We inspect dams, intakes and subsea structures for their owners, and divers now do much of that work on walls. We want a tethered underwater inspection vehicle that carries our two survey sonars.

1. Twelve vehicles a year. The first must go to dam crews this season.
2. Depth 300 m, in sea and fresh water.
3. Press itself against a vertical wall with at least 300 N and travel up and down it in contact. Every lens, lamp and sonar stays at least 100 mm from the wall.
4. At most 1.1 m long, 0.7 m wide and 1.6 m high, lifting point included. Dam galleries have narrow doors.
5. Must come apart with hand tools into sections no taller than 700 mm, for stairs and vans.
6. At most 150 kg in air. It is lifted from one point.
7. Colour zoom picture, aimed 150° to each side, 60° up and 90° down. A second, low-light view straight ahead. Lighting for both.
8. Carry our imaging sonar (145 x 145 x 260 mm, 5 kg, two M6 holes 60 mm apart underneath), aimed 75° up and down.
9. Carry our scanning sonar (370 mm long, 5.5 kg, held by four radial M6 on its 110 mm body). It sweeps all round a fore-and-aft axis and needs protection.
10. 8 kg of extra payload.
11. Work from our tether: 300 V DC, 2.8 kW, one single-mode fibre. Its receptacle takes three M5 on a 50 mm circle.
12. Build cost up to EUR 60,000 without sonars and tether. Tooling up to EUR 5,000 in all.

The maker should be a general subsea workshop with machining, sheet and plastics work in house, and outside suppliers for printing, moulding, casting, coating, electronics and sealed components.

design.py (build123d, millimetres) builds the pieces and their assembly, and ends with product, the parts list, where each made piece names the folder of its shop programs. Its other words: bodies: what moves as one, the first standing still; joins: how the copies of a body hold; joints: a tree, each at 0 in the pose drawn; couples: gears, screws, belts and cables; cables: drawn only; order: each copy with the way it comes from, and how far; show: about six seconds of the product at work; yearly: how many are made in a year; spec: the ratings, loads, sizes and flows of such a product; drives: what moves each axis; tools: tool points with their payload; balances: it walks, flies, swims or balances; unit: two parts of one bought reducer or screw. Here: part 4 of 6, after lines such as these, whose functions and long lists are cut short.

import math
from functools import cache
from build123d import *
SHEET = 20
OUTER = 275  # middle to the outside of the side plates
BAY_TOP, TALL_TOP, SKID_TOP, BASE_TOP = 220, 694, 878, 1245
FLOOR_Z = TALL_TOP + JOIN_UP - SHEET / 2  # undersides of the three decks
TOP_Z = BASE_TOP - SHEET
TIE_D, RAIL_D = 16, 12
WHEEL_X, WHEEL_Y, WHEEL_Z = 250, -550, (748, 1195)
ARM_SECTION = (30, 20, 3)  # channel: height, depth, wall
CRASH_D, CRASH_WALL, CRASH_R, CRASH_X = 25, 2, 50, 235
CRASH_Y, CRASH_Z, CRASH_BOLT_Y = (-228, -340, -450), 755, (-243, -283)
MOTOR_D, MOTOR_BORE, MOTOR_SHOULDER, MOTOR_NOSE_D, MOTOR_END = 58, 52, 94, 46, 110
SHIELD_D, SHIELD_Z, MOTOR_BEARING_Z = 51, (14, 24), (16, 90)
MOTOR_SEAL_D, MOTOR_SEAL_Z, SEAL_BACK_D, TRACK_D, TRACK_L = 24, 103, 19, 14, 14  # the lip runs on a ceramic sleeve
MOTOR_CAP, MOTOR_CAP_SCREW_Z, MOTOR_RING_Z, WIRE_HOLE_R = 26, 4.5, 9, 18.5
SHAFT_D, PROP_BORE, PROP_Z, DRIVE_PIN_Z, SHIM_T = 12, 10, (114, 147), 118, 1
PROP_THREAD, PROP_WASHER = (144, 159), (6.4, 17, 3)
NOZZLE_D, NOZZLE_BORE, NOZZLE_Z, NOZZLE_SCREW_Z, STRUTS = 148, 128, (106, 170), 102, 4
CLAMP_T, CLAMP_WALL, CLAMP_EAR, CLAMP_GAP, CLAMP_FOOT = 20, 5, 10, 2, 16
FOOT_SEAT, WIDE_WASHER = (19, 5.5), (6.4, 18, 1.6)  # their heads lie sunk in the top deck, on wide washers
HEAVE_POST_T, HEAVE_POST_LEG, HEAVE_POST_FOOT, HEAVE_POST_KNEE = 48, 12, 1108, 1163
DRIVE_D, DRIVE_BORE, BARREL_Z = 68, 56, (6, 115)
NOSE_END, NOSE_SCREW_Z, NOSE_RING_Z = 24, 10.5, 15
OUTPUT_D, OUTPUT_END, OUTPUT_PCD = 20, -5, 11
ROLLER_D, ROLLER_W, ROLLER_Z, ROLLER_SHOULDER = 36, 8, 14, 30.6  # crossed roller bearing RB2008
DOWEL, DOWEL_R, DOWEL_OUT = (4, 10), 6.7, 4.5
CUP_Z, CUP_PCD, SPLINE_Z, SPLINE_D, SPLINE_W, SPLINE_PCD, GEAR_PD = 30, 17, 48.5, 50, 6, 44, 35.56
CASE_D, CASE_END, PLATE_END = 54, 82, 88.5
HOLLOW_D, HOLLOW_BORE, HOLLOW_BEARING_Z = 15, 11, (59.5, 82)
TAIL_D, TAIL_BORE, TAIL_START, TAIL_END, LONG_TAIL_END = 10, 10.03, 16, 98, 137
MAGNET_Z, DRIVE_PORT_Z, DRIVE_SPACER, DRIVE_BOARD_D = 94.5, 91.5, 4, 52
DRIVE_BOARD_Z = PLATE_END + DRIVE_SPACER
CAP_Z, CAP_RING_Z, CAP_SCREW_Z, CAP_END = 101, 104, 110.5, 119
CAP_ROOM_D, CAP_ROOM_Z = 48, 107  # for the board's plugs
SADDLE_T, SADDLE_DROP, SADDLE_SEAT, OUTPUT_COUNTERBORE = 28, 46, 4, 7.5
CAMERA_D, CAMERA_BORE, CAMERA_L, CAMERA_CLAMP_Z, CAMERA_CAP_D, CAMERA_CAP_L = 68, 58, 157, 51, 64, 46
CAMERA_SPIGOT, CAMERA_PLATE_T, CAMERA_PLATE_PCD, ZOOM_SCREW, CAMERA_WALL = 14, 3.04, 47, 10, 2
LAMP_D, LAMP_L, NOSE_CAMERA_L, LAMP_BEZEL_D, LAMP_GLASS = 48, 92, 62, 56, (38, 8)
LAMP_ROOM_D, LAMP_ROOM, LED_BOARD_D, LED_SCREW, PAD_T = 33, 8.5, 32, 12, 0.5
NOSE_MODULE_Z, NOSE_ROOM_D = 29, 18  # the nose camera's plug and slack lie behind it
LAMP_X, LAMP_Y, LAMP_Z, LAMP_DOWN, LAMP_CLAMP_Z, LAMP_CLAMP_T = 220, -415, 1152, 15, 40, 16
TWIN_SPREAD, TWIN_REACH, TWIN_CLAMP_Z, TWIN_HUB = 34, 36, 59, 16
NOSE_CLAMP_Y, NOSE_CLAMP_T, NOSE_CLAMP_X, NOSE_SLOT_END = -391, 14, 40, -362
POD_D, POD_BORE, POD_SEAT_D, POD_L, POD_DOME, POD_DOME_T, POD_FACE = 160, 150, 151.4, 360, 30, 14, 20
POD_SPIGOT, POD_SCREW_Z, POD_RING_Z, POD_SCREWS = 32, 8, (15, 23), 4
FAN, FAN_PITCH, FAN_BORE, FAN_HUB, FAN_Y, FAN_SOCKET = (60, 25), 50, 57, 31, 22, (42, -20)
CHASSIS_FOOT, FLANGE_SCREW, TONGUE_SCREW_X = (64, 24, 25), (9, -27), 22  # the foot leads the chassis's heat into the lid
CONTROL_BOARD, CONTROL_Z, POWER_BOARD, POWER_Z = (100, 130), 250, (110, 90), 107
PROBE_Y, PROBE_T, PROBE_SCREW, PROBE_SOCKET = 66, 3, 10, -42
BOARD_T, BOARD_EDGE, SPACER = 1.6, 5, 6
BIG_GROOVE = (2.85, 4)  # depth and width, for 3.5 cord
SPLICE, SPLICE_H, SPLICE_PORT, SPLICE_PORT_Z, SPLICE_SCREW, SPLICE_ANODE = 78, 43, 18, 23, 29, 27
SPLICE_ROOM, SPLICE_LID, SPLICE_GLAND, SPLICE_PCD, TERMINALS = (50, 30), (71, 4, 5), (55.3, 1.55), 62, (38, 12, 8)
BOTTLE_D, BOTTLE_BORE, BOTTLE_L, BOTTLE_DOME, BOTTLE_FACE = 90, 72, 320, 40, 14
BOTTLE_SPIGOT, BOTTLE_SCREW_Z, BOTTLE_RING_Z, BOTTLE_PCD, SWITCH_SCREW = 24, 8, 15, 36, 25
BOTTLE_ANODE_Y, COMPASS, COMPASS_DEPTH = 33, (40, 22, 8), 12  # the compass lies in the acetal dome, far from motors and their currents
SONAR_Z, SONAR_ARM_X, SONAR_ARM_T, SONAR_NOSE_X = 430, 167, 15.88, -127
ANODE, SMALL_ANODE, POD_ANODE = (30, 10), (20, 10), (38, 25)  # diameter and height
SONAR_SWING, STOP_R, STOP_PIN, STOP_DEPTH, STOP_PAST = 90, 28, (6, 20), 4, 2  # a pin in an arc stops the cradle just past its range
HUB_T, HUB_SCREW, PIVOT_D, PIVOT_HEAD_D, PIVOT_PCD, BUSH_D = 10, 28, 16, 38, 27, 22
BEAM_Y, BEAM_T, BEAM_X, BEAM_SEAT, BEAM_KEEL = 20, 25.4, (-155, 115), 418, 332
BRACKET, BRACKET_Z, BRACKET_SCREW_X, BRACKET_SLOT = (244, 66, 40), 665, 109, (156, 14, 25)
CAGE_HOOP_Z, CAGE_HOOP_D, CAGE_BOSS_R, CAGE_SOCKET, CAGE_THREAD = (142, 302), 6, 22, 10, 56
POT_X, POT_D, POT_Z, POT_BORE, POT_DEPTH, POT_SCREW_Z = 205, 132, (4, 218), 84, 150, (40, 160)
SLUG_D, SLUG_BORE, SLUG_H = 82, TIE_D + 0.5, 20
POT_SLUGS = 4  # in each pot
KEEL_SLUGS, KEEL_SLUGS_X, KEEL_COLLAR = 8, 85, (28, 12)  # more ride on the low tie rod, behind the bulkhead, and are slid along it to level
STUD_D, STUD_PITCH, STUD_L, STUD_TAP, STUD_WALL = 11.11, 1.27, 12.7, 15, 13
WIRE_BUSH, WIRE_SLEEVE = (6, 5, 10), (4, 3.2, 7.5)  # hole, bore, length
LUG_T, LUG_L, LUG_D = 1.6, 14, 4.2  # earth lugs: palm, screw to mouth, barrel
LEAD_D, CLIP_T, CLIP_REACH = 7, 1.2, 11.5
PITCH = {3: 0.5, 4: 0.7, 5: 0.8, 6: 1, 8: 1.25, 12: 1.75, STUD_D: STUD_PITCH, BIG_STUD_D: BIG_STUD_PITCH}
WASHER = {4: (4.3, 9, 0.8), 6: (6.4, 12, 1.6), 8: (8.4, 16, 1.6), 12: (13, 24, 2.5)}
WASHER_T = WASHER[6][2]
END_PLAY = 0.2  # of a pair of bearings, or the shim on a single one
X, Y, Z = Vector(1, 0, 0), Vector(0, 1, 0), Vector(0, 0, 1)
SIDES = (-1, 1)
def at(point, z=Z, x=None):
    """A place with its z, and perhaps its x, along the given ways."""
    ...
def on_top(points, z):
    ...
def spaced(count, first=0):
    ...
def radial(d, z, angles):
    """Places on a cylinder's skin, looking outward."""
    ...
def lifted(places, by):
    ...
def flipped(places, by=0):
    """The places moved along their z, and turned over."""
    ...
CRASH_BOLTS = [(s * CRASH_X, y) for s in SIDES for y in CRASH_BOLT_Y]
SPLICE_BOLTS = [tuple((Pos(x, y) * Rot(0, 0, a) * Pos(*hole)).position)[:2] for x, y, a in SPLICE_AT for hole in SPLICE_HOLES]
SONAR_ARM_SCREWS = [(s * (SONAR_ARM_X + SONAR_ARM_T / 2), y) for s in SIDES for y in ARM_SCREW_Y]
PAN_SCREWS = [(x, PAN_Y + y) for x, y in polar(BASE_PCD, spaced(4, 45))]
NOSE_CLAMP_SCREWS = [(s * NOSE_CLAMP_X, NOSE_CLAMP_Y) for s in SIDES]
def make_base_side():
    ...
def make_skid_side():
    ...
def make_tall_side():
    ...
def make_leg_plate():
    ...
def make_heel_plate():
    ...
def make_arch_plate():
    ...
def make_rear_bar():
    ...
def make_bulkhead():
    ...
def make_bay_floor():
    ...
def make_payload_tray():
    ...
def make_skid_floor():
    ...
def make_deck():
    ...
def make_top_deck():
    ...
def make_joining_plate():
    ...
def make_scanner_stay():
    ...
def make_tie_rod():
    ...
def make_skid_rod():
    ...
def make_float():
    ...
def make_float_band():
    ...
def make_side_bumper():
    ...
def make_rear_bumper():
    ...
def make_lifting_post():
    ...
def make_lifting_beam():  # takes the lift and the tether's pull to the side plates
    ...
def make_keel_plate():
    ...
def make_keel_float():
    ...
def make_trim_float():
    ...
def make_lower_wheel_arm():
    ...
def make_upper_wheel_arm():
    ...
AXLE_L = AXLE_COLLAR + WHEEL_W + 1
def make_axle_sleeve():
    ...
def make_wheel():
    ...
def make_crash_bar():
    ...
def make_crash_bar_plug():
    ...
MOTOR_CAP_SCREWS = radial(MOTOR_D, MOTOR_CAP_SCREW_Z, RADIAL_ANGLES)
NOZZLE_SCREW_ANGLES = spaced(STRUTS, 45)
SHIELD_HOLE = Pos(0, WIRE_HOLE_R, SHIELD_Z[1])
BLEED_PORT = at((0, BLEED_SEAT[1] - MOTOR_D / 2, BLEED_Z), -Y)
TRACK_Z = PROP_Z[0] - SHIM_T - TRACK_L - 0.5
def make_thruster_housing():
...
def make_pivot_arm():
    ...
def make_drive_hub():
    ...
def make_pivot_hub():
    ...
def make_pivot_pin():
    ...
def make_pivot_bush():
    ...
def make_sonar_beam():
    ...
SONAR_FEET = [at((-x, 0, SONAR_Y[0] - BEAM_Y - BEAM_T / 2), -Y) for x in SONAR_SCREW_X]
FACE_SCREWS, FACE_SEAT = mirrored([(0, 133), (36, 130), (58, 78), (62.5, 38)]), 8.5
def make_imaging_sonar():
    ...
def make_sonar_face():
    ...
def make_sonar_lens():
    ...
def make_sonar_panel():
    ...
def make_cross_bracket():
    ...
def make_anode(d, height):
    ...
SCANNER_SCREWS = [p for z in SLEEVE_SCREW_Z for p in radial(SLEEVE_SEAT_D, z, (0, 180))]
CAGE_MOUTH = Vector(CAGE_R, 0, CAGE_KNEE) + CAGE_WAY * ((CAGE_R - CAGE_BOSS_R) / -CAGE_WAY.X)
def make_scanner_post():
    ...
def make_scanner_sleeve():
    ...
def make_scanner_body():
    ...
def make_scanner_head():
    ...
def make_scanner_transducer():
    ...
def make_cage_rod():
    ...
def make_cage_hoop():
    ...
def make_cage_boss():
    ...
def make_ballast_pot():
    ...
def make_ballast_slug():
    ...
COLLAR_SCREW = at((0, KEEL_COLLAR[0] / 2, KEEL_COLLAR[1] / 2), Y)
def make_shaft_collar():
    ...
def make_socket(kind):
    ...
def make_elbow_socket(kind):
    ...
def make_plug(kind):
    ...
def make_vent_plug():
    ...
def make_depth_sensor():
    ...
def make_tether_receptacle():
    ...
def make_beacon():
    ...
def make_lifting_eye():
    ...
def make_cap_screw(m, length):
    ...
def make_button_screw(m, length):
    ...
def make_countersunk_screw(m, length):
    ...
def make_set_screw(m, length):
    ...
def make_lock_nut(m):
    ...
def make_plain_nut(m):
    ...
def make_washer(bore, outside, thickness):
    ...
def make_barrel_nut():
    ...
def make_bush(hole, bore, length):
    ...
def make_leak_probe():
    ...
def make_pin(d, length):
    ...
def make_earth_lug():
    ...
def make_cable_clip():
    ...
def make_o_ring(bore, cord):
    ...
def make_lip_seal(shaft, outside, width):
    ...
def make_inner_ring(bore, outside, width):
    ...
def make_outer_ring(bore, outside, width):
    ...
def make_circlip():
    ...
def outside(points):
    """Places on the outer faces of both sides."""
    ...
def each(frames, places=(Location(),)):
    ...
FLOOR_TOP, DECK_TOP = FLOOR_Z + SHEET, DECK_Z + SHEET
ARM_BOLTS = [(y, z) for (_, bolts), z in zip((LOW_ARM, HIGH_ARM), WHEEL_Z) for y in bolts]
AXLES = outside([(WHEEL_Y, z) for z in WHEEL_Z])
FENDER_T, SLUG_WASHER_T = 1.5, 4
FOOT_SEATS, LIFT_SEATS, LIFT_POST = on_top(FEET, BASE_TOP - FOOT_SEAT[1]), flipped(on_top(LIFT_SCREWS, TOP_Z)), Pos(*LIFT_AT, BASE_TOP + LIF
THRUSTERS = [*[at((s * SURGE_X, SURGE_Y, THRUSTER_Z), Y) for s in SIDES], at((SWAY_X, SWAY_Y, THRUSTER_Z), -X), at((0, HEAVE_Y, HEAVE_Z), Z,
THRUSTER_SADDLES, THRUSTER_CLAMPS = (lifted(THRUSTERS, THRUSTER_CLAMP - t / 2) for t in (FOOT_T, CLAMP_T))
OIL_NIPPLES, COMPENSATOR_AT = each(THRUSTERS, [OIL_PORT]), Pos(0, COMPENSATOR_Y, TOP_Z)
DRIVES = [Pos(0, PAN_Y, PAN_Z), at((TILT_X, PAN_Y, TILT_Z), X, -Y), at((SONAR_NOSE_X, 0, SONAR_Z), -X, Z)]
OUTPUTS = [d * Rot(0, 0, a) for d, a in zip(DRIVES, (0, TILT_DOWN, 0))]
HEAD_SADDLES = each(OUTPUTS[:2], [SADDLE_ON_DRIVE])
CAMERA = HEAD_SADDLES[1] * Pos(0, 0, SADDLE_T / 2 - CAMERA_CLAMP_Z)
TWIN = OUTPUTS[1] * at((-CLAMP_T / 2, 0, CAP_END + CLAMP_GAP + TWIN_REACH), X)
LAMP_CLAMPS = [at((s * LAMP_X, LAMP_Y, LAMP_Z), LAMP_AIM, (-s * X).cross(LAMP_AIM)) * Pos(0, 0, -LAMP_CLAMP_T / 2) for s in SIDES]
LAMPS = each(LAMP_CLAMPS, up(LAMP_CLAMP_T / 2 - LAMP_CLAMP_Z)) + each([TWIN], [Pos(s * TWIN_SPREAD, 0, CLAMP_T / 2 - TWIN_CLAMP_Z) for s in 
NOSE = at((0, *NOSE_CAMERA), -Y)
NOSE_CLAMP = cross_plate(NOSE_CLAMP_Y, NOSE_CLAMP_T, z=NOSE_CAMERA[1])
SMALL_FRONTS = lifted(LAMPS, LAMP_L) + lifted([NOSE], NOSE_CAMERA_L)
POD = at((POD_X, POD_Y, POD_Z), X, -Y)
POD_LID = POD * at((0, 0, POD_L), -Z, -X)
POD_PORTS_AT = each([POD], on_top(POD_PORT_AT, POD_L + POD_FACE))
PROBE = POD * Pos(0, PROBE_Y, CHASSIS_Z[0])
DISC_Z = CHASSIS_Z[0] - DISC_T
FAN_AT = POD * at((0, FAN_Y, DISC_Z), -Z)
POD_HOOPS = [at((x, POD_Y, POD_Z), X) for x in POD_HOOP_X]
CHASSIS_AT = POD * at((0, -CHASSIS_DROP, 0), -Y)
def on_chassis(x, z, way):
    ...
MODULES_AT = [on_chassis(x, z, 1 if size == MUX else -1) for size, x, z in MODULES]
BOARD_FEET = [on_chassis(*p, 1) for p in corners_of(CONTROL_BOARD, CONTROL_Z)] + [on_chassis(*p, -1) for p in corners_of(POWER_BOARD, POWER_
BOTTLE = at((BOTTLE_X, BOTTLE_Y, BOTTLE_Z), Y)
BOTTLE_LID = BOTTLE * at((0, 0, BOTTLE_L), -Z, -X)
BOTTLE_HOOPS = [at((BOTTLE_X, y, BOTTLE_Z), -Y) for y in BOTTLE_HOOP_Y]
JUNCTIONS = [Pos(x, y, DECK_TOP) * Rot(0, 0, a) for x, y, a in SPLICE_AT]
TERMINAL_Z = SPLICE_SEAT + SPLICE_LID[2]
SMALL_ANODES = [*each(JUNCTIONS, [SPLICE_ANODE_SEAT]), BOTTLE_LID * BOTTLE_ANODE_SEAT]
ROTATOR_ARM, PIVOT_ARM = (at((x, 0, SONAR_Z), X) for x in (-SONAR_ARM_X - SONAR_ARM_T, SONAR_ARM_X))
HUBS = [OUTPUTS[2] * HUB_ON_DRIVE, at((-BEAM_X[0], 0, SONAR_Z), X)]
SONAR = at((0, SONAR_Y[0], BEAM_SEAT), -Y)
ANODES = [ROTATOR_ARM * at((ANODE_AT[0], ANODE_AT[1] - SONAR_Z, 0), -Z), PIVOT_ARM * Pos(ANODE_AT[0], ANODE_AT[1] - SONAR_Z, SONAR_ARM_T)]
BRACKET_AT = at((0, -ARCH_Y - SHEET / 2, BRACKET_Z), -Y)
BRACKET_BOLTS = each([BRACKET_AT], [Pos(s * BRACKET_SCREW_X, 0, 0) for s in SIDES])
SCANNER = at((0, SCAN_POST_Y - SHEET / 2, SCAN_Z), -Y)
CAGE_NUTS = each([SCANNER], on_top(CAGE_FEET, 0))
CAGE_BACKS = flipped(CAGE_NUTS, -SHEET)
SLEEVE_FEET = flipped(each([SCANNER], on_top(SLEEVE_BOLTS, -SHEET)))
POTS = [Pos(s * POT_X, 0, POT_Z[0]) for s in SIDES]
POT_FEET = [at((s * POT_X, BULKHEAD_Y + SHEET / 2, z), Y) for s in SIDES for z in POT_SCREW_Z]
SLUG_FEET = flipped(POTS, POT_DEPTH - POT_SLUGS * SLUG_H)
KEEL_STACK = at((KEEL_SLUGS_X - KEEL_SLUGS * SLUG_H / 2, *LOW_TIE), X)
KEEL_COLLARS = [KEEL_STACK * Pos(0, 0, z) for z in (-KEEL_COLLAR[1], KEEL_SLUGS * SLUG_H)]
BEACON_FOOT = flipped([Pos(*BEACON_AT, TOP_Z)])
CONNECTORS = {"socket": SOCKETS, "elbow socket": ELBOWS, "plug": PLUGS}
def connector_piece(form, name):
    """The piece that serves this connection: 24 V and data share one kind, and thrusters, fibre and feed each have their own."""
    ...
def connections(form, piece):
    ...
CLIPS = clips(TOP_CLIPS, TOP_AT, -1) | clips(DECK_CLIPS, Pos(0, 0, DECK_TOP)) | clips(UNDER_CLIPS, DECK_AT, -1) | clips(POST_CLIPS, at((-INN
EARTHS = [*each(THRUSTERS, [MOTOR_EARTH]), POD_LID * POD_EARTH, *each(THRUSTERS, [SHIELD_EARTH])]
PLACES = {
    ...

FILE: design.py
    "Lower wheel arm": [at((s * OUTER, 0, WHEEL_Z[0]), s * X, Y) for s in SIDES],
    "Upper wheel arm": [at((s * OUTER, 0, WHEEL_Z[1]), s * X, Y) for s in SIDES],
    "Arm bolt": lifted(outside(ARM_BOLTS), ARM_SECTION[2]),
    "Axle sleeve": flipped(AXLES), "Wheel": flipped(AXLES, WHEEL_X - OUTER), "Axle bolt": flipped(AXLES, -AXLE_L - WASHER_T),
    "Crash bar": [Location()], "Crash bar bolt": flipped(on_top(CRASH_BOLTS, FLOOR_Z - CRASH_D)),
    "Crash bar plug": [at((s * CRASH_X, CRASH_Y[0], FLOOR_Z - CRASH_D / 2), Y) for s in SIDES],

    "Thruster housing": THRUSTERS, "Thruster stator": THRUSTERS, "Thruster rotor": THRUSTERS, "Propeller shaft": THRUSTERS, "End shield": THRUSTERS, "Thruster cap": THRUSTERS, "Nozzle": THRUSTERS,
    "Thruster bearing inner": each(THRUSTERS, [Pos(0, 0, z) for z in MOTOR_BEARING_Z]),
    "Thruster bearing outer": each(THRUSTERS, [Pos(0, 0, z) for z in MOTOR_BEARING_Z]),
    "Wire bush": each(THRUSTERS, [SHIELD_HOLE]), "Wire sleeve": each(DRIVES, [PLATE_HOLE]),
    "Thruster seal": lifted(THRUSTERS, MOTOR_SEAL_Z), "Seal sleeve": lifted(THRUSTERS, TRACK_Z), "Oil nipple": OIL_NIPPLES, "Compensator": [COMPENSATOR_AT],
    "Bleed screw": each(THRUSTERS, [BLEED_PORT]),
    "Thruster ring": lifted(THRUSTERS, MOTOR_RING_Z + 1.3),
    "Thruster screw": each(THRUSTERS, MOTOR_CAP_SCREWS),
    "Nozzle screw": each(THRUSTERS, radial(MOTOR_D, NOZZLE_SCREW_Z, NOZZLE_SCREW_ANGLES)),
    "Drive pin": each(THRUSTERS, [at((-10, 0, DRIVE_PIN_Z), X)]),
    "Left propeller": THRUSTERS[:1], "Right propeller": THRUSTERS[1:],
    "Thrust shim": lifted(THRUSTERS, PROP_Z[0] - SHIM_T), "Propeller washer": lifted(THRUSTERS, PROP_Z[1]), "Propeller nut": lifted(THRUSTERS, PROP_Z[1] + PROP_WASHER[2]),
    "Earth lug": EARTHS, "Earth screw": lifted(EARTHS, LUG_T),
    "Thruster saddle": THRUSTER_SADDLES, "Thruster clamp": THRUSTER_CLAMPS,
    "Clamp screw": each(THRUSTER_CLAMPS, ears(MOTOR_D, CLAMP_T / 2, CLAMP_GAP / 2 + CLAMP_EAR)) + each(HEAD_SADDLES, ears(DRIVE_D, SADDLE_T / 2, CLAMP_GAP / 2 + CLAMP_EAR)),
    "Saddle washer": FOOT_SEATS, "Saddle screw": lifted(FOOT_SEATS, WIDE_WASHER[2]),
    "Heave screw": each(THRUSTER_SADDLES[3:], foot_screws(HEAVE_POST_LEG)), "Yoke screw": on_top(SONAR_ARM_SCREWS, FLOOR_TOP),

    "Drive nose": DRIVES, "Gear case": DRIVES, "Motor case": DRIVES, "End plate": DRIVES, "Circular spline": DRIVES, "Servo stator": DRIVES,
    "Rotor shaft": DRIVES, "Servo rotor": DRIVES, "Wave generator": DRIVES,
    "Output shaft": OUTPUTS, "Flexspline": OUTPUTS, "Encoder magnet": OUTPUTS, "Cup washer": lifted(OUTPUTS, CUP_Z + 3),
    "Encoder tail": OUTPUTS[::2], "Lamp shaft": OUTPUTS[1:2],
    "Output bearing inner": lifted(OUTPUTS, ROLLER_Z), "Output bearing outer": lifted(DRIVES, ROLLER_Z), "Bearing shim": lifted(DRIVES, ROLLER_Z + ROLLER_W),
    "Rotor bearing inner": each(DRIVES, [Pos(0, 0, z) for z in HOLLOW_BEARING_Z]),
    "Rotor bearing outer": each(DRIVES, [Pos(0, 0, z) for z in HOLLOW_BEARING_Z]),
    "Tail bearing inner": lifted(DRIVES[1:2], CAP_ROOM_Z), "Tail bearing outer": lifted(DRIVES[1:2], CAP_ROOM_Z),
    "Circlip": lifted(OUTPUTS, ROLLER_Z - 1.2),
    "Output seal": DRIVES, "Tail seal": flipped(DRIVES[1:2], CAP_END),
    "Drive ring": each(DRIVES, [Pos(0, 0, z + 1.3) for z in (NOSE_RING_Z, CAP_RING_Z)]),
    "Cup screw": each(OUTPUTS, on_top(CUP_BOLTS, CUP_Z + 5)),
    "Spline screw": each(DRIVES, on_top(NOSE_BOLTS, SPLINE_TOP)),
    "Case screw": each(DRIVES, on_top(CASE_BOLTS, PLATE_END)),
    "Drive board": lifted(DRIVES, DRIVE_BOARD_Z),
    "Drive spacer": each(DRIVES, on_top(NOSE_BOLTS, PLATE_END)), "Spacer": BOARD_FEET,
    "Drive board screw": each(DRIVES, on_top(NOSE_BOLTS, DRIVE_BOARD_Z + BOARD_T)),
    "Pan column": DRIVES[:1], "Tilt barrel": DRIVES[1:2], "Rotator barrel": DRIVES[2:], "Port boss": [DRIVES[1] * DRIVE_PORT],
    "Pan base": DRIVES[:1], "Tilt cap": DRIVES[1:2], "Rotator cap": DRIVES[2:],
    "Barrel screw": each(DRIVES, BARREL_SCREWS),
    "Output screw": each(OUTPUTS, OUTPUT_SCREWS), "Output dowel": each(OUTPUTS, lifted([OUTPUT_DOWEL], -DOWEL_OUT)),
    "Pan screw": on_top(PAN_SCREWS, BASE_TOP),
    "Head saddle": HEAD_SADDLES, "Head clamp": HEAD_SADDLES,

    "Camera body": [CAMERA], "Camera cap": [CAMERA], "Camera collar": [CAMERA], "Camera bezel": lifted([CAMERA], CAMERA_L), "Camera window": lifted([CAMERA], CAMERA_L),
    "Camera ring": lifted([CAMERA], 10.3), "Camera window ring": lifted([CAMERA], CAMERA_L - 4.2),
    "Camera plate": lifted([CAMERA], CAMERA_SPIGOT), "Zoom camera": lifted([CAMERA], CAMERA_SPIGOT + CAMERA_PLATE_T),
    "Camera plate screw": each([CAMERA], flipped(on_top(ZOOM_SCREWS, CAMERA_SPIGOT)) + on_top(CAMERA_PLATE_SCREWS, CAMERA_SPIGOT + CAMERA_PLATE_T)),
    "Camera screw": each([CAMERA], CAMERA_SCREWS),
    "Lamp body": LAMPS, "Thermal pad": lifted(LAMPS, LED_Z), "LED board": lifted(LAMPS, LED_Z + PAD_T), "LED screw": each(LAMPS, on_top(LED_SCREWS, LED_Z + PAD_T + BOARD_T)),
    "Nose camera body": [NOSE], "Low light camera": lifted([NOSE], NOSE_MODULE_Z), "Nose camera screw": each([NOSE], on_top(LED_SCREWS, NOSE_MODULE_Z + 2)),
    "Lamp window": SMALL_FRONTS, "Lamp bezel": SMALL_FRONTS, "Window ring": lifted(SMALL_FRONTS, -4.2),
    "Lamp clamp": LAMP_CLAMPS, "Twin lamp clamp": [TWIN], "Nose clamp": [NOSE_CLAMP],
    "Pinch screw": each(LAMP_CLAMPS, [at((10, LAMP_RING + 5, LAMP_CLAMP_T / 2), X)]) + each([TWIN], [at((s * (TWIN_SPREAD + 10), LAMP_RING + 5, CLAMP_T / 2), s * X) for s in SIDES]),
    "Lamp screw": lifted(outside([(LAMP_Y, LAMP_Z)]), WASHER_T),
    "Hub set screw": [TWIN * Pos(0, TWIN_HUB / 2 - TWIN_REACH, CLAMP_T / 2 + TAIL_D / 2 - 0.6 + 5)],
    "Nose set screw": [NOSE_CLAMP * at((0, -LAMP_D / 2 - 10, NOSE_CLAMP_T / 2), -Y)],
    "Nose clamp screw": flipped(on_top(NOSE_CLAMP_SCREWS, TOP_Z - 10)),

    "Pod tube": [POD], "Pod dome": [POD], "Pod lid": [POD_LID],
    "Pod ring": each([POD, POD_LID], [Pos(0, 0, z + BIG_GROOVE[1] / 2) for z in POD_RING_Z]),
    "Pod screw": each([POD], POD_SCREW_PLACES),
    "Chassis": [CHASSIS_AT], "Chassis foot": lifted([POD], POD_L - CHASSIS_FOOT[2]), "Chassis disc": lifted([POD], DISC_Z),
    "Chassis screw": each([POD_LID], on_top(FLANGE_SCREWS, CHASSIS_FOOT[2])), "Tongue screw": each([CHASSIS_AT], flipped(on_top(TONGUE_SCREWS, 0))),
    "Disc screw": each([POD], flipped(on_top(DISC_SCREWS, DISC_Z))),
    "Fan frame": [FAN_AT], "Fan rotor": [FAN_AT], "Fan screw": each([FAN_AT], on_top(FAN_HOLES, FAN[1])),
    "Fibre multiplexer": MODULES_AT[:1], "Converter": MODULES_AT[1:2], "Thruster controller": MODULES_AT[2:],
    "Module screw": [m * Pos(x, 0, 2) for m, (size, _, _) in zip(MODULES_AT, MODULES) for x, _ in lugs_of(size)],
    "Control board": lifted([on_chassis(0, CONTROL_Z, 1)], SPACER), "Power board": lifted([on_chassis(0, POWER_Z, -1)], SPACER),
    "Board screw": lifted(BOARD_FEET, SPACER + BOARD_T),
    "Leak probe": [PROBE], "Probe screw": each([PROBE], on_top(PROBE_HOLES, PROBE_T)),
    "Depth sensor": POD_PORTS_AT[10:11], "Vent plug": POD_PORTS_AT[11:12],
    "Pod saddle": lifted(POD_HOOPS, -SHEET / 2), "Pod hoop": POD_HOOPS,
    "Junction block": JUNCTIONS, "Junction screw": on_top(SPLICE_BOLTS, DECK_TOP + SPLICE_H),
    "Junction lid": lifted(JUNCTIONS, SPLICE_SEAT), "Junction ring": lifted(JUNCTIONS, SPLICE_SEAT + SPLICE_GLAND[1] / 2),
    "Junction lid screw": each(JUNCTIONS, flipped(on_top(SPLICE_LID_HOLES, SPLICE_SEAT - SPLICE_LID[1]))),
    "Terminal block": lifted(JUNCTIONS, TERMINAL_Z), "Terminal screw": each(JUNCTIONS, on_top(lugs_of(TERMINALS), TERMINAL_Z + 2)),
    "Heading sensor": [BOTTLE * COMPASS_SEAT], "Sensor screw": each([BOTTLE * COMPASS_SEAT], on_top(lugs_of(COMPASS), 2)),
    "Bottle tube": [BOTTLE], "Bottle dome": [BOTTLE], "Bottle lid": [BOTTLE_LID],
    "Bottle ring": lifted([BOTTLE, BOTTLE_LID], BOTTLE_RING_Z + BIG_GROOVE[1] / 2),
    "Bottle dome screw": each([BOTTLE], DOME_SCREWS), "Bottle lid screw": each([BOTTLE], LID_SCREWS),
    "Sonar interface": lifted([BOTTLE], BOTTLE_SPIGOT), "Interface screw": each([BOTTLE], on_top(SWITCH_SCREWS, BOTTLE_SPIGOT + 2)),
    "Bottle saddle": lifted(BOTTLE_HOOPS, -SHEET / 2), "Bottle hoop": BOTTLE_HOOPS,
    "Saddle pad": [h * cushion_seat(d) for hoops, d in ((POD_HOOPS, POD_D), (BOTTLE_HOOPS, BOTTLE_D)) for h in hoops],

    "Rotator arm": [ROTATOR_ARM], "Pivot arm": [PIVOT_ARM],
    "Eye screw": [ROTATOR_ARM * at((ARM_LUG[0], 6 - ARM_LUG[1], SONAR_ARM_T / 2), X)],
    "Drive hub": HUBS[:1], "Pivot hub": HUBS[1:], "Pivot pin": HUBS[1:], "Pivot bush": [PIVOT_ARM],
    "Stop pin": [PIVOT_ARM * Pos(0, -STOP_R, 0.5 - CLAMP_GAP - STOP_DEPTH)],
    "Hub screw": each(HUBS, on_top(HUB_SCREWS, HUB_T)),
    "Pivot screw": each(HUBS[1:], flipped(on_top(PIVOT_SCREWS, -4))),
    "Sonar beam": [at((0, BEAM_Y, 0), Y, -X)],

    "Imaging sonar": [SONAR], "Sonar face": [SONAR], "Sonar lens": [SONAR], "Sonar panel": [SONAR], "Sonar face screw": each([SONAR], on_top(FACE_SCREWS, FACE_SEAT)),
    "Sonar screw": lifted(each([SONAR], SONAR_FEET), BEAM_SEAT - SONAR_BOLT_SEAT),
    "Anode": ANODES, "Anode screw": lifted(ANODES, ANODE[1]),
    "Small anode": SMALL_ANODES, "Small anode screw": lifted(SMALL_ANODES, SMALL_ANODE[1]),
    "Pod anode": [POD_LID * POD_ANODE_SEAT], "Pod anode screw": lifted([POD_LID * POD_ANODE_SEAT], POD_ANODE[1]),
    "Cross bracket": [BRACKET_AT], "Bracket bolt": lifted(BRACKET_BOLTS, BRACKET[2]),

    "Scanner sleeve": [SCANNER], "Scanner body": [SCANNER], "Scanner head": [SCANNER], "Scanner transducer": [SCANNER],
    "Sleeve screw": lifted(SLEEVE_FEET, WASHER_T), "Scanner washer": each([SCANNER], SCANNER_SCREWS), "Scanner screw": each([SCANNER], lifted(SCANNER_SCREWS, WASHER_T)),
    "Cage rod": each([SCANNER], [Rot(0, 0, a) for a in spaced(4, 45)]),
    "Cage hoop": each([SCANNER], [Pos(0, 0, z) for z in CAGE_HOOP_Z]),
    "Cage boss": [SCANNER * Pos(0, 0, CAGE_MOUTH.Z) * Rot(0, 0, 45)],
    "Cage washer": CAGE_NUTS + CAGE_BACKS, "Cage nut": lifted(CAGE_NUTS, WASHER[12][2]), "Cage lock nut": lifted(CAGE_BACKS, WASHER[12][2]),
    "Ballast pot": POTS, "Ballast slug": each(POTS, [Pos(0, 0, POT_DEPTH - k * SLUG_H) for k in range(1, POT_SLUGS + 1)]) + [KEEL_STACK * Pos(0, 0, k * SLUG_H) for k in range(KEEL_SLUGS)],
    "Shaft collar": KEEL_COLLARS, "Collar screw": each(KEEL_COLLARS, [COLLAR_SCREW * Pos(0, 0, 8 - (KEEL_COLLAR[0] - TIE_D) / 2)]),
    "Pot screw": lifted(POT_FEET + BEACON_FOOT, WASHER_T), "Slug washer": SLUG_FEET, "Slug screw": lifted(SLUG_FEET, SLUG_WASHER_T),

    **{piece: [table[n] for n in connections(form, piece)] for form, table in CONNECTORS.items() for piece in sorted({connector_piece(form, n) for n in table})},
    "Cable clip": [*CLIPS.values()], "Clip washer": lifted(CLIPS.values(), 2 * CLIP_T), "Clip screw": lifted(CLIPS.values(), 2 * CLIP_T + WASHER[4][2]),
}


if __name__ == "__main__":
    assembly = Compound(children=[
        *[place * make_base_side() for place in PLACES["Base side"]],  # Base side
        *[place * make_skid_side() for place in PLACES["Skid side"]],  # Skid side
        *[place * make_tall_side() for place in PLACES["Tall side"]],  # Tall side
        *[place * make_leg_plate() for place in PLACES["Leg plate"]],  # Leg plate
        *[place * make_heel_plate() for place in PLACES["Heel plate"]],  # Heel plate
        *[place * make_arch_plate() for place in PLACES["Arch plate"]],  # Arch plate
        *[place * make_rear_bar() for place in PLACES["Rear bar"]],  # Rear bar
        *[place * make_bulkhead() for place in PLACES["Bulkhead"]],  # Bulkhead
        *[place * make_bay_floor() for place in PLACES["Bay floor"]],  # Bay floor
        *[place * make_skid_floor() for place in PLACES["Skid floor"]],  # Skid floor
        *[place * make_deck() for place in PLACES["Deck"]],  # Deck
        *[place * make_top_deck() for place in PLACES["Top deck"]],  # Top deck
        *[place * make_scanner_post() for place in PLACES["Scanner post"]],  # Scanner post
        *[place * make_payload_tray() for place in PLACES["Payload tray"]],  # Payload tray
        *[place * make_heave_post() for place in PLACES["Heave post"]],  # Heave post
        *[place * make_joining_plate() for place in PLACES["Joining plate"]],  # Joining plate
        *[place * make_tie_rod() for place in PLACES["Tie rod"]],  # Tie rod
        *[place * make_skid_rod() for place in PLACES["Skid rod"]],  # Skid rod
        *[place * make_barrel_nut() for place in PLACES["Skid barrel nut"]],  # Skid barrel nut
        *[place * make_barrel_nut() for place in PLACES["Deck barrel nut"]],  # Deck barrel nut
        *[place * make_washer(*WASHER[6]) for place in PLACES["Frame washer"]],  # Frame washer
        *[place * make_button_screw(6, 50) for place in PLACES["Frame screw"]],  # Frame screw
        *[place * make_button_screw(6, 35) for place in PLACES["Rod screw"]],  # Rod screw
        *[place * make_button_screw(6, 35) for place in PLACES["Joining bolt"]],  # Joining bolt
        *[place * make_washer(*WASHER[6]) for place in PLACES["Nut washer"]],  # Nut washer
        *[place * make_lock_nut(6) for place in PLACES["Lock nut"]],  # Lock nut
        *[place * make_countersunk_screw(6, 50) for place in PLACES["Post screw"]],  # Post screw
        *[place * make_scanner_stay() for place in PLACES["Scanner stay"]],  # Scanner stay
        *[place * make_washer(*WASHER[6]) for place in PLACES["Stay washer"]],  # Stay washer
        *[place * make_button_screw(6, 35) for place in PLACES["Stay screw"]],  # Stay screw
        *[place * make_float() for place in PLACES["Float"]],  # Float
        *[place * make_float_band() for place in PLACES["Float band"]],  # Float band
        *[place * make_countersunk_screw(6, 40) for place in PLACES["Band screw"]],  # Band screw
        *[place * make_washer(8.4, 30, FENDER_T) for place in PLACES["Float washer"]],  # Float washer
        *[place * make_cap_screw(8, 110) for place in PLACES["Float bolt"]],  # Float bolt
        *[place * make_washer(*WASHER[8]) for place in PLACES["Large washer"]],  # Large washer
        *[place * make_lock_nut(8) for place in PLACES["Large lock nut"]],  # Large lock nut
        *[place * make_side_bumper() for place in PLACES["Side bumper"]],  # Side bumper
        *[place * make_rear_bumper() for place in PLACES["Rear bumper"]],  # Rear bumper
        *[place * make_washer(*WASHER[6]) for place in PLACES["Bumper washer"]],  # Bumper washer
        *[place * make_cap_screw(6, 55) for place in PLACES["Bumper screw"]],  # Bumper screw
        *[place * make_cap_screw(6, 35) for place in PLACES["Rear bumper screw"]],  # Rear bumper screw
        *[place * make_lifting_post() for place in PLACES["Lifting post"]],  # Lifting post
        *[place * make_lifting_eye() for place in PLACES["Lifting eye"]],  # Lifting eye
        *[place * make_lifting_beam() for place in PLACES["Lifting beam"]],  # Lifting beam
        *[place * make_washer(6.4, 30, FENDER_T) for place in PLACES["Lifting washer"]],  # Lifting washer
        *[place * make_button_screw(6, 40) for place in PLACES["Lifting screw"]],  # Lifting screw
        *[place * make_cap_screw(6, 25) for place in PLACES["Flange screw"]],  # Flange screw
        *[place * make_tether_receptacle() for place in PLACES["Tether receptacle"]],  # Tether receptacle
        *[place * make_cap_screw(5, 25) for place in PLACES["Receptacle screw"]],  # Receptacle screw
        *[place * make_beacon() for place in PLACES["Beacon"]],  # Beacon
        *[place * make_keel_plate() for place in PLACES["Keel plate"]],  # Keel plate
        *[place * make_keel_float() for place in PLACES["Keel float"]],  # Keel float
        *[place * make_trim_float() for place in PLACES["Trim float"]],  # Trim float
        *[place * make_washer(6.4, 30, FENDER_T) for place in PLACES["Foam washer"]],  # Foam washer
        *[place * make_cap_screw(6, 100) for place in PLACES["Foam bolt"]],  # Foam bolt
        *[place * make_lower_wheel_arm() for place in PLACES["Lower wheel arm"]],  # Lower wheel arm
        *[place * make_upper_wheel_arm() for place in PLACES["Upper wheel arm"]],  # Upper wheel arm
        *[place * make_button_screw(6, 35) for place in PLACES["Arm bolt"]],  # Arm bolt
        *[place * make_axle_sleeve() for place in PLACES["Axle sleeve"]],  # Axle sleeve
        *[place * make_wheel() for place in PLACES["Wheel"]],  # Wheel
        *[place * make_cap_screw(8, 60) for place in PLACES["Axle bolt"]],  # Axle bolt
        *[place * make_crash_bar() for place in PLACES["Crash bar"]],  # Crash bar
        *[place * make_button_screw(6, 55) for place in PLACES["Crash bar bolt"]],  # Crash bar bolt
        *[place * make_crash_bar_plug() for place in PLACES["Crash bar plug"]],  # Crash bar plug
        *[place * make_thruster_housing() for place in PLACES["Thruster housing"]],  # Thruster housing
        *[place * make_thruster_stator() for place in PLACES["Thruster stator"]],  # Thruster stator
        *[place * make_thruster_rotor() for place in PLACES["Thruster rotor"]],  # Thruster rotor
        *[place * make_propeller_shaft() for place in PLACES["Propeller shaft"]],  # Propeller shaft
        *[place * make_end_shield() for place in PLACES["End shield"]],  # End shield
        *[place * make_thruster_cap() for place in PLACES["Thruster cap"]],  # Thruster cap
        *[place * make_nozzle() for place in PLACES["Nozzle"]],  # Nozzle
        *[place * make_inner_ring(12, 28, 8) for place in PLACES["Thruster bearing inner"]],  # Thruster bearing inner
        *[place * make_outer_ring(12, 28, 8) for place in PLACES["Thruster bearing outer"]],  # Thruster bearing outer
        *[place * make_bush(*WIRE_BUSH) for place in PLACES["Wire bush"]],  # Wire bush
        *[place * make_bush(*WIRE_SLEEVE) for place in PLACES["Wire sleeve"]],  # Wire sleeve
        *[place * make_lip_seal(TRACK_D, MOTOR_SEAL_D, 7) for place in PLACES["Thruster seal"]],  # Thruster seal
        *[place * make_seal_sleeve() for place in PLACES["Seal sleeve"]],  # Seal sleeve
        *[place * make_oil_nipple() for place in PLACES["Oil nipple"]],  # Oil nipple
        *[place * make_button_screw(3, 4) for place in PLACES["Bleed screw"]],  # Bleed screw
        *[place * make_compensator() for place in PLACES["Compensator"]],  # Compensator
        *[place * make_o_ring(48, 2) for place in PLACES["Thruster ring"]],  # Thruster ring
        *[place * make_countersunk_screw(3, 8) for place in PLACES["Thruster screw"]],  # Thruster screw
        *[place * make_countersunk_screw(4, 12) for place in PLACES["Nozzle screw"]],  # Nozzle screw
        *[place * make_pin(3, 20) for place in PLACES["Drive pin"]],  # Drive pin
        *[place * make_left_propeller() for place in PLACES["Left propeller"]],  # Left propeller
        *[place * make_right_propeller() for place in PLACES["Right propeller"]],  # Right propeller
        *[place * make_washer(PROP_BORE, 16, SHIM_T) for place in PLACES["Thrust shim"]],  # Thrust shim
        *[place * make_washer(*PROP_WASHER) for place in PLACES["Propeller washer"]],  # Propeller washer
        *[place * make_lock_nut(6) for place in PLACES["Propeller nut"]],  # Propeller nut
        *[place * make_earth_lug() for place in PLACES["Earth lug"]],  # Earth lug
        *[place * make_cap_screw(4, 8) for place in PLACES["Earth screw"]],  # Earth screw
        *[place * make_thruster_saddle() for place in PLACES["Thruster saddle"]],  # Thruster saddle
        *[place * make_thruster_clamp() for place in PLACES["Thruster clamp"]],  # Thruster clamp
        *[place * make_cap_screw(5, 20) for place in PLACES["Clamp screw"]],  # Clamp screw
        *[place * make_washer(*WIDE_WASHER) for place in PLACES["Saddle washer"]],  # Saddle washer
        *[place * make_button_screw(6, 30) for place in PLACES["Saddle screw"]],  # Saddle screw
        *[place * make_countersunk_screw(6, 25) for place in PLACES["Heave screw"]],  # Heave screw
        *[place * make_countersunk_screw(6, 35) for place in PLACES["Yoke screw"]],  # Yoke screw
        *[place * make_drive_nose() for place in PLACES["Drive nose"]],  # Drive nose
        *[place * make_gear_case() for place in PLACES["Gear case"]],  # Gear case
        *[place * make_motor_case() for place in PLACES["Motor case"]],  # Motor case
        *[place * make_end_plate() for place in PLACES["End plate"]],  # End plate
        *[place * make_circular_spline() for place in PLACES["Circular spline"]],  # Circular spline
        *[place * make_servo_stator() for place in PLACES["Servo stator"]],  # Servo stator
        *[place * make_rotor_shaft() for place in PLACES["Rotor shaft"]],  # Rotor shaft
        *[place * make_servo_rotor() for place in PLACES["Servo rotor"]],  # Servo rotor
        *[place * make_wave_generator() for place in PLACES["Wave generator"]],  # Wave generator
        *[place * make_output_shaft() for place in PLACES["Output shaft"]],  # Output shaft
        *[place * make_flexspline() for place in PLACES["Flexspline"]],  # Flexspline
        *[place * make_encoder_magnet() for place in PLACES["Encoder magnet"]],  # Encoder magnet
        *[place * make_cup_washer() for place in PLACES["Cup washer"]],  # Cup washer
        *[place * make_encoder_tail() for place in PLACES["Encoder tail"]],  # Encoder tail
        *[place * make_lamp_shaft() for place in PLACES["Lamp shaft"]],  # Lamp shaft
        *[place * make_inner_ring(OUTPUT_D, ROLLER_D, ROLLER_W) for place in PLACES["Output bearing inner"]],  # Output bearing inner
        *[place * make_outer_ring(OUTPUT_D, ROLLER_D, ROLLER_W) for place in PLACES["Output bearing outer"]],  # Output bearing outer
        *[place * make_washer(31, ROLLER_D - 0.2, END_PLAY) for place in PLACES["Bearing shim"]],  # Bearing shim
        *[place * make_inner_ring(15, 24, 5) for place in PLACES["Rotor bearing inner"]],  # Rotor bearing inner
        *[place * make_outer_ring(15, 24, 5) for place in PLACES["Rotor bearing outer"]],  # Rotor bearing outer
        *[place * make_inner_ring(10, 19, 5) for place in PLACES["Tail bearing inner"]],  # Tail bearing inner
        *[place * make_outer_ring(10, 19, 5) for place in PLACES["Tail bearing outer"]],  # Tail bearing outer
        *[place * make_circlip() for place in PLACES["Circlip"]],  # Circlip
        *[place * make_lip_seal(OUTPUT_D, 35, 5) for place in PLACES["Output seal"]],  # Output seal
        *[place * make_lip_seal(TAIL_D, 18, 5) for place in PLACES["Tail seal"]],  # Tail seal
        *[place * make_o_ring(52, 2) for place in PLACES["Drive ring"]],  # Drive ring
        *[place * make_cap_screw(3, 10) for place in PLACES["Cup screw"]],  # Cup screw
        *[place * make_cap_screw(3, 35) for place in PLACES["Spline screw"]],  # Spline screw
        *[place * make_cap_screw(3, 45) for place in PLACES["Case screw"]],  # Case screw
        *[place * make_drive_board() for place in PLACES["Drive board"]],  # Drive board
        *[place * make_washer(3.2, 6, DRIVE_SPACER) for place in PLACES["Drive spacer"]],  # Drive spacer
        *[place * make_washer(3.2, 6, SPACER) for place in PLACES["Spacer"]],  # Spacer
        *[place * make_button_screw(3, 10) for place in PLACES["Drive board screw"]],  # Drive board screw
        *[place * make_pan_column() for place in PLACES["Pan column"]],  # Pan column
        *[place * make_tilt_barrel() for place in PLACES["Tilt barrel"]],  # Tilt barrel
        *[place * make_rotator_barrel() for place in PLACES["Rotator barrel"]],  # Rotator barrel
        *[place * make_port_boss() for place in PLACES["Port boss"]],  # Port boss
        *[place * make_pan_base() for place in PLACES["Pan base"]],  # Pan base
        *[place * make_tilt_cap() for place in PLACES["Tilt cap"]],  # Tilt cap
        *[place * make_rotator_cap() for place in PLACES["Rotator cap"]],  # Rotator cap
        *[place * make_countersunk_screw(3, 12) for place in PLACES["Barrel screw"]],  # Barrel screw
        *[place * make_cap_screw(4, 12) for place in PLACES["Output screw"]],  # Output screw
        *[place * make_pin(*DOWEL) for place in PLACES["Output dowel"]],  # Output dowel
        *[place * make_countersunk_screw(5, 30) for place in PLACES["Pan screw"]],  # Pan screw
        *[place * make_head_saddle() for place in PLACES["Head saddle"]],  # Head saddle
        *[place * make_head_clamp() for place in PLACES["Head clamp"]],  # Head clamp
        *[place * make_camera_body() for place in PLACES["Camera body"]],  # Camera body
        *[place * make_camera_cap() for place in PLACES["Camera cap"]],  # Camera cap
        *[place * make_camera_collar() for place in PLACES["Camera collar"]],  # Camera collar
        *[place * make_camera_bezel() for place in PLACES["Camera bezel"]],  # Camera bezel
        *[place * make_camera_window() for place in PLACES["Camera window"]],  # Camera window
        *[place * make_o_ring(54, 2) for place in PLACES["Camera ring"]],  # Camera ring
        *[place * make_o_ring(55, 2) for place in PLACES["Camera window ring"]],  # Camera window ring
        *[place * make_camera_plate() for place in PLACES["Camera plate"]],  # Camera plate
        *[place * make_zoom_camera() for place in PLACES["Zoom camera"]],  # Zoom camera
        *[place * make_cap_screw(3, 8) for place in PLACES["Camera plate screw"]],  # Camera plate screw
        *[place * make_countersunk_screw(3, 10) for place in PLACES["Camera screw"]],  # Camera screw
        *[place * make_lamp_body() for place in PLACES["Lamp body"]],  # Lamp body
        *[place * make_thermal_pad() for place in PLACES["Thermal pad"]],  # Thermal pad
        *[place * make_led_board() for place in PLACES["LED board"]],  # LED board
        *[place * make_button_screw(3, 6) for place in PLACES["LED screw"]],  # LED screw
        *[place * make_nose_camera_body() for place in PLACES["Nose camera body"]],  # Nose camera body
        *[place * make_low_light_camera() for place in PLACES["Low light camera"]],  # Low light camera
        *[place * make_button_screw(3, 6) for place in PLACES["Nose camera screw"]],  # Nose camera screw
        *[place * make_lamp_window() for place in PLACES["Lamp window"]],  # Lamp window
        *[place * make_lamp_bezel() for place in PLACES["Lamp bezel"]],  # Lamp bezel
        *[place * make_o_ring(37, 2) for place in PLACES["Window ring"]],  # Window ring
        *[place * make_lamp_clamp() for place in PLACES["Lamp clamp"]],  # Lamp clamp
        *[place * make_twin_lamp_clamp() for place in PLACES["Twin lamp clamp"]],  # Twin lamp clamp
        *[place * make_nose_clamp() for place in PLACES["Nose clamp"]],  # Nose clamp
        *[place * make_cap_screw(4, 20) for place in PLACES["Pinch screw"]],  # Pinch screw
        *[place * make_button_screw(6, 30) for place in PLACES["Lamp screw"]],  # Lamp screw
        *[place * make_set_screw(5, 5) for place in PLACES["Hub set screw"]],  # Hub set screw
        *[place * make_set_screw(5, 10) for place in PLACES["Nose set screw"]],  # Nose set screw
        *[place * make_cap_screw(5, 25) for place in PLACES["Nose clamp screw"]],  # Nose clamp screw
        *[place * make_pod_tube() for place in PLACES["Pod tube"]],  # Pod tube
        *[place * make_pod_dome() for place in PLACES["Pod dome"]],  # Pod dome
        *[place * make_pod_lid() for place in PLACES["Pod lid"]],  # Pod lid
        *[place * make_o_ring(145, 3.5) for place in PLACES["Pod ring"]],  # Pod ring
        *[place * make_countersunk_screw(4, 10) for place in PLACES["Pod screw"]],  # Pod screw
        *[place * make_chassis() for place in PLACES["Chassis"]],  # Chassis
        *[place * make_chassis_foot() for place in PLACES["Chassis foot"]],  # Chassis foot
        *[place * make_cap_screw(5, 25) for place in PLACES["Tongue screw"]],  # Tongue screw
        *[place * make_chassis_disc() for place in PLACES["Chassis disc"]],  # Chassis disc
        *[place * make_cap_screw(5, 35) for place in PLACES["Chassis screw"]],  # Chassis screw
        *[place * make_cap_screw(4, 20) for place in PLACES["Disc screw"]],  # Disc screw
        *[place * make_fan_frame() for place in PLACES["Fan frame"]],  # Fan frame
        *[place * make_fan_rotor() for place in PLACES["Fan rotor"]],  # Fan rotor
        *[place * make_cap_screw(4, 35) for place in PLACES["Fan screw"]],  # Fan screw
        *[place * make_fibre_multiplexer() for place in PLACES["Fibre multiplexer"]],  # Fibre multiplexer
        *[place * make_converter() for place in PLACES["Converter"]],  # Converter
        *[place * make_thruster_controller() for place in PLACES["Thruster controller"]],  # Thruster controller
        *[place * make_button_screw(3, 6) for place in PLACES["Module screw"]],  # Module screw
        *[place * make_control_board() for place in PLACES["Control board"]],  # Control board
        *[place * make_power_board() for place in PLACES["Power board"]],  # Power board
        *[place * make_button_screw(3, 12) for place in PLACES["Board screw"]],  # Board screw
        *[place * make_leak_probe() for place in PLACES["Leak probe"]],  # Leak probe
        *[place * make_button_screw(3, 12) for place in PLACES["Probe screw"]],  # Probe screw
        *[place * make_depth_sensor() for place in PLACES["Depth sensor"]],  # Depth sensor
        *[place * make_vent_plug() for place in PLACES["Vent plug"]],  # Vent plug
        *[place * make_pod_saddle() for place in PLACES["Pod saddle"]],  # Pod saddle
        *[place * make_pod_hoop() for place in PLACES["Pod hoop"]],  # Pod hoop
        *[place * make_junction_block() for place in PLACES["Junction block"]],  # Junction block
        *[place * make_cap_screw(5, 60) for place in PLACES["Junction screw"]],  # Junction screw
        *[place * make_junction_lid() for place in PLACES["Junction lid"]],  # Junction lid
        *[place * make_o_ring(50, 2) for place in PLACES["Junction ring"]],  # Junction ring
        *[place * make_countersunk_screw(3, 10) for place in PLACES["Junction lid screw"]],  # Junction lid screw
        *[place * make_terminal_block() for place in PLACES["Terminal block"]],  # Terminal block
        *[place * make_button_screw(3, 6) for place in PLACES["Terminal screw"]],  # Terminal screw
        *[place * make_bottle_tube() for place in PLACES["Bottle tube"]],  # Bottle tube
        *[place * make_bottle_dome() for place in PLACES["Bottle dome"]],  # Bottle dome
        *[place * make_bottle_lid() for place in PLACES["Bottle lid"]],  # Bottle lid
        *[place * make_o_ring(66, 3.5) for place in PLACES["Bottle ring"]],  # Bottle ring
        *[place * make_countersunk_screw(4, 20) for place in PLACES["Bottle dome screw"]],  # Bottle dome screw
        *[place * make_countersunk_screw(4, 16) for place in PLACES["Bottle lid screw"]],  # Bottle lid screw
        *[place * make_sonar_interface() for place in PLACES["Sonar interface"]],  # Sonar interface
        *[place * make_cap_screw(4, 10) for place in PLACES["Interface screw"]],  # Interface screw
        *[place * make_heading_sensor() for place in PLACES["Heading sensor"]],  # Heading sensor
        *[place * make_button_screw(3, 8) for place in PLACES["Sensor screw"]],  # Sensor screw
        *[place * make_bottle_saddle() for place in PLACES["Bottle saddle"]],  # Bottle saddle
        *[place * make_bottle_hoop() for place in PLACES["Bottle hoop"]],  # Bottle hoop
        *[place * make_saddle_pad() for place in PLACES["Saddle pad"]],  # Saddle pad
        *[place * make_rotator_arm() for place in PLACES["Rotator arm"]],  # Rotator arm
        *[place * make_pivot_arm() for place in PLACES["Pivot arm"]],  # Pivot arm
        *[place * make_cap_screw(6, 35) for place in PLACES["Eye screw"]],  # Eye screw
        *[place * make_drive_hub() for place in PLACES["Drive hub"]],  # Drive hub
        *[place * make_pivot_hub() for place in PLACES["Pivot hub"]],  # Pivot hub
        *[place * make_pivot_pin() for place in PLACES["Pivot pin"]],  # Pivot pin
        *[place * make_pivot_bush() for place in PLACES["Pivot bush"]],  # Pivot bush
        *[place * make_pin(*STOP_PIN) for place in PLACES["Stop pin"]],  # Stop pin
        *[place * make_countersunk_screw(6, 25) for place in PLACES["Hub screw"]],  # Hub screw
        *[place * make_countersunk_screw(4, 12) for place in PLACES["Pivot screw"]],  # Pivot screw
        *[place * make_sonar_beam() for place in PLACES["Sonar beam"]],  # Sonar beam
        *[place * make_imaging_sonar() for place in PLACES["Imaging sonar"]],  # Imaging sonar
        *[place * make_sonar_face() for place in PLACES["Sonar face"]],  # Sonar face
        *[place * make_sonar_lens() for place in PLACES["Sonar lens"]],  # Sonar lens
        *[place * make_sonar_panel() for place in PLACES["Sonar panel"]],  # Sonar panel
        *[place * make_cap_screw(3, 16) for place in PLACES["Sonar face screw"]],  # Sonar face screw
        *[place * make_cap_screw(6, 40) for place in PLACES["Sonar screw"]],  # Sonar screw
        *[place * make_anode(*ANODE) for place in PLACES["Anode"]],  # Anode
        *[place * make_cap_screw(5, 25) for place in PLACES["Anode screw"]],  # Anode screw
        *[place * make_anode(*SMALL_ANODE) for place in PLACES["Small anode"]],  # Small anode
        *[place * make_cap_screw(5, 20) for place in PLACES["Small anode screw"]],  # Small anode screw
        *[place * make_anode(*POD_ANODE) for place in PLACES["Pod anode"]],  # Pod anode
        *[place * make_cap_screw(5, 35) for place in PLACES["Pod anode screw"]],  # Pod anode screw
        *[place * make_cross_bracket() for place in PLACES["Cross bracket"]],  # Cross bracket
        *[place * make_button_screw(6, 70) for place in PLACES["Bracket bolt"]],  # Bracket bolt
        *[place * make_scanner_sleeve() for place in PLACES["Scanner sleeve"]],  # Scanner sleeve
        *[place * make_scanner_body() for place in PLACES["Scanner body"]],  # Scanner body
        *[place * make_scanner_head() for place in PLACES["Scanner head"]],  # Scanner head
        *[place * make_scanner_transducer() for place in PLACES["Scanner transducer"]],  # Scanner transducer
        *[place * make_button_screw(6, 35) for place in PLACES["Sleeve screw"]],  # Sleeve screw
        *[place * make_washer(*WASHER[6]) for place in PLACES["Scanner washer"]],  # Scanner washer
        *[place * make_cap_screw(6, 20) for place in PLACES["Scanner screw"]],  # Scanner screw
        *[place * make_cage_rod() for place in PLACES["Cage rod"]],  # Cage rod
        *[place * make_cage_hoop() for place in PLACES["Cage hoop"]],  # Cage hoop
        *[place * make_cage_boss() for place in PLACES["Cage boss"]],  # Cage boss
        *[place * make_washer(*WASHER[12]) for place in PLACES["Cage washer"]],  # Cage washer
        *[place * make_plain_nut(12) for place in PLACES["Cage nut"]],  # Cage nut
        *[place * make_lock_nut(12) for place in PLACES["Cage lock nut"]],  # Cage lock nut
        *[place * make_ballast_pot() for place in PLACES["Ballast pot"]],  # Ballast pot
        *[place * make_ballast_slug() for place in PLACES["Ballast slug"]],  # Ballast slug
        *[place * make_cap_screw(8, 40) for place in PLACES["Pot screw"]],  # Pot screw
        *[place * make_washer(8.4, 30, SLUG_WASHER_T) for place in PLACES["Slug washer"]],  # Slug washer
        *[place * make_cap_screw(8, 110) for place in PLACES["Slug screw"]],  # Slug screw
        *[place * make_shaft_collar() for place in PLACES["Shaft collar"]],  # Shaft collar
        *[place * make_set_screw(6, 8) for place in PLACES["Collar screw"]],  # Collar screw
        *[place * make_socket("signal") for place in PLACES["Socket"]],  # Socket
        *[place * make_socket("thruster") for place in PLACES["Thruster socket"]],  # Thruster socket
        *[place * make_socket("fibre") for place in PLACES["Fibre socket"]],  # Fibre socket
        *[place * make_socket("power") for place in PLACES["Power socket"]],  # Power socket
        *[place * make_elbow_socket("signal") for place in PLACES["Elbow socket"]],  # Elbow socket
        *[place * make_elbow_socket("thruster") for place in PLACES["Thruster elbow socket"]],  # Thruster elbow socket
        *[place * make_plug("signal") for place in PLACES["Plug"]],  # Plug
        *[place * make_plug("thruster") for place in PLACES["Thruster plug"]],  # Thruster plug
        *[place * make_plug("fibre") for place in PLACES["Fibre plug"]],  # Fibre plug
        *[place * make_plug("power") for place in PLACES["Power plug"]],  # Power plug
        *[place * make_cable_clip() for place in PLACES["Cable clip"]],  # Cable clip
        *[place * make_washer(*WASHER[4]) for place in PLACES["Clip washer"]],  # Clip washer
        *[place * make_button_screw(4, 16) for place in PLACES["Clip screw"]],  # Clip screw
    ])


# ---------------------------------------------------------------- the product

PP, HDPE, POM, ALU, STEEL = "PP", "HDPE", "acetal (POM)", "aluminium 6061-T6", "stainless steel 316"
WHITE, BLACK, BRIGHT, SATIN, ANODISED = "#ecebe0 plastic", "#18181a plastic", "stainless steel", "aluminium", "#1a1a1c anodised aluminium"


def made(material, finish, *names, **more):
    return {n: {"folder": n.lower().replace(" ", "_"), "material": material, "finish": finish, **more} for n in names}


def a4(**sizes):
    """Fasteners in A4 stainless, by their standard names."""
    return {n.replace("_", " "): {"bought": size, "material": STEEL, "finish": BRIGHT} for n, size in sizes.items()}


def bought(what, material, finish, grams, *threads):
    return {"bought": what, "material": material, "finish": finish, "grams": grams, **({"threads": list(threads)} if threads else {})}


def thread(male, d, pitch, place, start, end):
    return {"male": male, "d": d, "pitch": pitch, "from": tuple((place * Pos(0, 0, start)).position), "to": tuple((place * Pos(0, 0, end)).position)}


def tapped(places, m, depth):
    return [thread(False, m, PITCH[m], p, 0, -depth) for p in places]


HERE = Location()
STUD = thread(True, STUD_D, STUD_PITCH, HERE, 0, -STUD_L)
GEAR_SET = "strain wave reducer, cup component set 14, 100 to 1, 7.8 N m, hollow wave generator"
SERVO = "frameless torque motor 38 x 8, bore 17, 24 V, 0.1 N m at 0.85 A, 0.25 N m peak, Hall sensors"
THRUSTER_MOTOR = "frameless brushless motor 50 x 50, bore 20, 300 V, 1.6 N m at 3200 rpm, sensorless, windings potted, to run in oil"
ROLLER = "crossed roller bearing RB2008, 20 x 36 x 8, 3.1 kN static"
IMAGER = "imaging sonar 3 MHz, 24 V 18 W, Ethernet, sealed to 300 m"
SCANNING_SONAR = "scanning sonar 24 V 15 W with stepper motor and encoder, sealed to 300 m"


def u_bolt(d, r, height, grams):
    return bought(f"U-bolt pipe clamp M6 for pipe {d}, long legs, stainless A4", STEEL, BRIGHT, grams, *[thread(True, 6, 1, at((s * r, -height - HOOP_TAIL, 0), Y), 0, 40) for s in SIDES])
